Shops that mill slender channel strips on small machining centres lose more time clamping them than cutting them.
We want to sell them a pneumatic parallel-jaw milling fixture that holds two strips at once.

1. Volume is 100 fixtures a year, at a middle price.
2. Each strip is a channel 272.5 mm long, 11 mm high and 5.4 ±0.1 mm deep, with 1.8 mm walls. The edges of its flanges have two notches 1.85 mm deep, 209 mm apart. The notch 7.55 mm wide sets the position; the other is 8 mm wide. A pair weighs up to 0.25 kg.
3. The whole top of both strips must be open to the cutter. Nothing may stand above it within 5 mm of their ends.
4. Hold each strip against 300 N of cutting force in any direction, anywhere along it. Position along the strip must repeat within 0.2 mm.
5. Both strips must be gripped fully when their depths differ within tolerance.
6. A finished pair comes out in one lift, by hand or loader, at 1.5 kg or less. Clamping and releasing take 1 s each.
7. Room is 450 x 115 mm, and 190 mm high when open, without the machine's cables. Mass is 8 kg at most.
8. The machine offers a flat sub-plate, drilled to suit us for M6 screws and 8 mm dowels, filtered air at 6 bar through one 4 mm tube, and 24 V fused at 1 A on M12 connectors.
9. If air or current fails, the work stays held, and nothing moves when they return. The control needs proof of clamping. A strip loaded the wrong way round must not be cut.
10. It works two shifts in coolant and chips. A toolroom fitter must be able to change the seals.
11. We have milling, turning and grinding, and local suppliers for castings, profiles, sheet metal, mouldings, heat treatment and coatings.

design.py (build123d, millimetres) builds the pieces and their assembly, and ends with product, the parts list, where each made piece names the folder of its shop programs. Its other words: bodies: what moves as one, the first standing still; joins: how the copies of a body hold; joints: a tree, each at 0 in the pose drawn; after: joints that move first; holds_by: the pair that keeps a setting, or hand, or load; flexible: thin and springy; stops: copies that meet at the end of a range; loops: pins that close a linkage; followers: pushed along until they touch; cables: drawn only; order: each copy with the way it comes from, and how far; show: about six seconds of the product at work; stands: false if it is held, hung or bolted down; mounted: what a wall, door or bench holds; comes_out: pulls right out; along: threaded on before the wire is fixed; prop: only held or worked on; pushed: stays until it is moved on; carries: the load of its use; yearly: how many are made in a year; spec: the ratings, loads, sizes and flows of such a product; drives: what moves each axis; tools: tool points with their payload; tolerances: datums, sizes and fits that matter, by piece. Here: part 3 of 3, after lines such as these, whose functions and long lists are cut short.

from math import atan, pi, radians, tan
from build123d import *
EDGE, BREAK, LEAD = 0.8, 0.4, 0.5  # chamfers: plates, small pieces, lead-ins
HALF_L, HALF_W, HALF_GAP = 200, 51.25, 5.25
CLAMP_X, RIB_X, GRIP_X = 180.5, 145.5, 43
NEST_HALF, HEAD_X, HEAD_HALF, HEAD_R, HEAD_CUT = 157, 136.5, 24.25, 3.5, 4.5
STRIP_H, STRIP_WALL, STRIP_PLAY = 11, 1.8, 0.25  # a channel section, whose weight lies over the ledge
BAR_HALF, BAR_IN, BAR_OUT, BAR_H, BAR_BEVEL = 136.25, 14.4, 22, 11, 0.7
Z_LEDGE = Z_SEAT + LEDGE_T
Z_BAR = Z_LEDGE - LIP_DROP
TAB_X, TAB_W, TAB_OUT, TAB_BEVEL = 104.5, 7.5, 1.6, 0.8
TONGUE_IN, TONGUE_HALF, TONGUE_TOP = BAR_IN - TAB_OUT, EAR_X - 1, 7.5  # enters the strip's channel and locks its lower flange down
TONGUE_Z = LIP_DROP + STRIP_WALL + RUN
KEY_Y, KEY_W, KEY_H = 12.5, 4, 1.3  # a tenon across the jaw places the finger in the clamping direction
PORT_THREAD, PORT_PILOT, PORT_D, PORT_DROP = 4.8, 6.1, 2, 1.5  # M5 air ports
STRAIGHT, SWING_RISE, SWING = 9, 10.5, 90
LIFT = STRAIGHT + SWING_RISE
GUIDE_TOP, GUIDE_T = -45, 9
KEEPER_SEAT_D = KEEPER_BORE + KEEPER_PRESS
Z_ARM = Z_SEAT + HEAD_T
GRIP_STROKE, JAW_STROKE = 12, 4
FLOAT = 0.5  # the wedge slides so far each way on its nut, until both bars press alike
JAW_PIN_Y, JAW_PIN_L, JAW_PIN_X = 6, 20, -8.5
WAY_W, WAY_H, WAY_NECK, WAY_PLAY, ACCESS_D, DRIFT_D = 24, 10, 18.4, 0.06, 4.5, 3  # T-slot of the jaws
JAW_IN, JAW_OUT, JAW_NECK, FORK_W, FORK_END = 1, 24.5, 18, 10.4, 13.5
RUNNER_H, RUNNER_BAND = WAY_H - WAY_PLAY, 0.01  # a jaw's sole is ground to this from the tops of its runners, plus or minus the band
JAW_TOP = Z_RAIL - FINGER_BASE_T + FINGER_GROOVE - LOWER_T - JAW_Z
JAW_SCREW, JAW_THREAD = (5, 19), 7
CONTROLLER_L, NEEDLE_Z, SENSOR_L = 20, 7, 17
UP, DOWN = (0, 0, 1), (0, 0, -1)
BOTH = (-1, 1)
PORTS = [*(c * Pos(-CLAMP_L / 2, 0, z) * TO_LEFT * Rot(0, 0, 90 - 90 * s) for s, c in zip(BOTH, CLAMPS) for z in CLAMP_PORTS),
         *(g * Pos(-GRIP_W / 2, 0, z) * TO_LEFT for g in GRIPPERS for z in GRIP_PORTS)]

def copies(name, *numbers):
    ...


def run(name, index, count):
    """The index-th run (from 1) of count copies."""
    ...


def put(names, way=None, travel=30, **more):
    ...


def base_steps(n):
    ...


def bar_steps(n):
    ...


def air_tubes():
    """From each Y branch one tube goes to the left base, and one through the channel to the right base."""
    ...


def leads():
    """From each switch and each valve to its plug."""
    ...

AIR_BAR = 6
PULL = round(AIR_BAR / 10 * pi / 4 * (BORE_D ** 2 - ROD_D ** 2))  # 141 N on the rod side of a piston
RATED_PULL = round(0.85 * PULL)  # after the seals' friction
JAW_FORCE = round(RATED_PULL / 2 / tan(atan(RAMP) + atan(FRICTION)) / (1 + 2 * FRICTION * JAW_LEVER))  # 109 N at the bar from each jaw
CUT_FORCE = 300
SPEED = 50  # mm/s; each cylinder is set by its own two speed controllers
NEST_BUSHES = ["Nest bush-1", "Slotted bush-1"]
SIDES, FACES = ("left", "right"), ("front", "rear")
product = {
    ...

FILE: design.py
    "stops": [
        *[{"joint": f"{side} lift", "at": 0, "between": [f"Arm-{n}", "Nest-1"]} for n, side in enumerate(SIDES, 1)],
        *[{"joint": f"{side} lift", "at": LIFT, "between": [f"Piston clip-{n}", f"Clamp bush-{n}"]} for n, side in enumerate(SIDES, 1)],
        *[{"joint": f"{side} gripper", "at": 0, "between": [f"Bar-{n}", f"Strip-{n}"]} for n, side in enumerate(SIDES, 1)],
        *[{"joint": f"{side} gripper", "at": GRIP_STROKE, "between": [f"Piston clip-{n + 2}", f"Gripper bush-{n}"]} for n, side in enumerate(SIDES, 1)],
        *[{"joint": f"{side} float", "at": s * FLOAT, "between": [f"Wedge-{n}", f"Wedge nut-{n}"]} for n, side in enumerate(SIDES, 1) for s in BOTH],
        {"joint": "unload", "at": 0, "between": ["Nest-1", "Rib-1"]},
    ],
    # The forces are those of clamping; a piston releases with a third more
    "drives": [
        *[{"joint": f"{side} lift", "by": [f"Clamp body-{n}", f"Piston-{n}"], "rated": RATED_PULL, "peak": PULL, "speed": SPEED} for n, side in enumerate(SIDES, 1)],
        *[{"joint": f"{side} gripper", "by": [f"Gripper body-{n}", f"Piston-{n + 2}"], "rated": RATED_PULL, "peak": PULL, "speed": SPEED} for n, side in enumerate(SIDES, 1)],
    ],
    # Air, 6 bar, from the machine's filter, regulator and dump valve, enters at Air fitting-1 and leaves unthrottled by Silencer-1.
    #   Solenoid valve-1 works both clamps, through Y branch-1 (clamp) and -2 (release); Solenoid valve-2 both grippers, through -3 (close) and -4 (open).
    #   Each cylinder port has its own speed controller. Pressure switch-1 senses the clamp line, and -2 the closing chamber of the farther gripper.
    #   Without current a valve centres and the pilot checks shut both its lines: what is open stays open, and what is clamped stays clamped. Two buttons let that air out.
    # 24 V, 0.13 A, from the machine's control and fused there at 1 A, enters at the M12 plug of each junction box (1.5 A); cylinder switches have leads of 3 x 0.14 mm2, pressure switches and valves three wires of 0.2 mm2.
    #   Left box: cylinder switches 1 (clamped), 2 (released), 3 (bars closed) and Pressure switch-1 to four inputs, 10 mA each; four outputs to the coils, 17 mA each, two at a time.
    #   Right box: cylinder switches 4 (clamped), 5 (released), 6 (bars closed), 7 (bars open) and Pressure switch-2 to five inputs, 10 mA each.
    #   The control feeds a coil only while the machine's door is shut, and cuts only while switches 1, 3, 4, 6 and both pressure switches are on.
    #   The machine's stop button cuts all four coil outputs and dumps the supply: every cylinder stops where it is, and nothing moves when air or current return.
    "cables": air_tubes() + leads(),
    "tools": [{"on": "Bar-1", "at": [0, -BAR_IN, Z_BAR + BAR_H / 2], "payload_kg": 0.25}],
    "order": [
        {"group": "valves", "steps": [
            put("Valve manifold-1"), put(["Silencer-1", "Pressure switch-1"], (0, -1, 0)), put("Air fitting-1", (0, -1, 0)),
            put(copies("Solenoid valve", 1, 2), UP), put(run("Valve screw", 1, 4), UP), put(run("Y branch", 1, 4), (1, 0, 0))]},
        *base_steps(1), *base_steps(2), put("@base 1"), put("@base 2", (1, 0, 0)),
        {"group": "carrier", "steps": [put("Nest-1"), put(NEST_BUSHES, UP)]},
        put("@carrier", UP), put(copies("Strip", 1, 2), UP), *bar_steps(1), *bar_steps(2), put(copies("Arm", 1, 2), UP), put(copies("Arm screw", 1, 2), UP),
    ],
    "show": [
        {"move": {"left gripper": GRIP_STROKE}, "seconds": 0.5},
        {"move": {"left lift": STRAIGHT, "right lift": STRAIGHT}, "seconds": 0.4, "steady": True},
        {"move": {"left lift": LIFT, "right lift": LIFT}, "seconds": 1.6, "steady": True},
        {"move": {"unload": 40}, "seconds": 0.7}, {"move": {"unload": 0}, "seconds": 0.7},
        {"move": {"left lift": STRAIGHT, "right lift": STRAIGHT}, "seconds": 1.6, "steady": True},
        {"move": {"left lift": 0, "right lift": 0}, "seconds": 0.4, "steady": True},
        {"move": {"left gripper": 0}, "seconds": 0.5},
    ],
    "tolerances": {"Guide housing": {"features": [{"at": [KEEPER_SEAT_D / 2, 0, GUIDE_TOP - 3 * LEAD], "size": "h8"}]},
                   "Jaw": {"datums": [[(JAW_NECK + WAY_W) / 4, JAW_SCREW[1], RUNNER_H / 2], [JAW_PIN_X, JAW_PIN_Y, 0], [0, KEY_Y + KEY_W / 2, JAW_TOP + KEY_H / 2]],
                           "features": [{"at": [(JAW_NECK + WAY_W) / 4, JAW_SCREW[1], -RUNNER_H / 2], "place": RUNNER_BAND}]}},
    "stands": False,
    "mounted": ["Left lower plate-1", "Right lower plate-1"],  # screwed and dowelled to the machine's sub-plate
    "carries": [{"on": ["Strip-1"], "newtons": CUT_FORCE}],
    "spec": {
        "size": [2 * HALF_L, 2 * HALF_W, None],
        "grams": 6900,
        "volts": 24, "watts": 3,
        "work": [{"drive": "left gripper", "by": "fluid", "out": "front jaws", "travel": JAW_STROKE, "newtons": JAW_FORCE, "rated": RATED_PULL}],
        "loads": [*[{"in": copy, "bar": AIR_BAR} for copy in ("Clamp body-1", "Gripper body-1")],
                  {"on": "Arm-1", "newtons": RATED_PULL, "way": UP, "at": [-(NEST_HALF + RIB_X) / 2, 0, Z_ARM]},
                  {"on": "Bar-2", "newtons": CUT_FORCE, "way": UP, "at": [TONGUE_HALF - 2, BAR_IN - LEAD, Z_BAR + TONGUE_Z]},
                  {"on": "Tab-4", "newtons": CUT_FORCE, "way": [1, 0, 0], "at": [TAB_X - TAB_W / 2, BAR_IN - LEAD, Z_LEDGE + STRIP_WALL / 2]}],
        "flows": [{"of": "air", "bar": AIR_BAR, "bore": PORT_D, "in": list((port * Pos(0, 0, CONTROLLER_L - 1)).position), "out": list((port * Pos(0, 0, -8.5)).position)} for port in PORTS],
    },
}
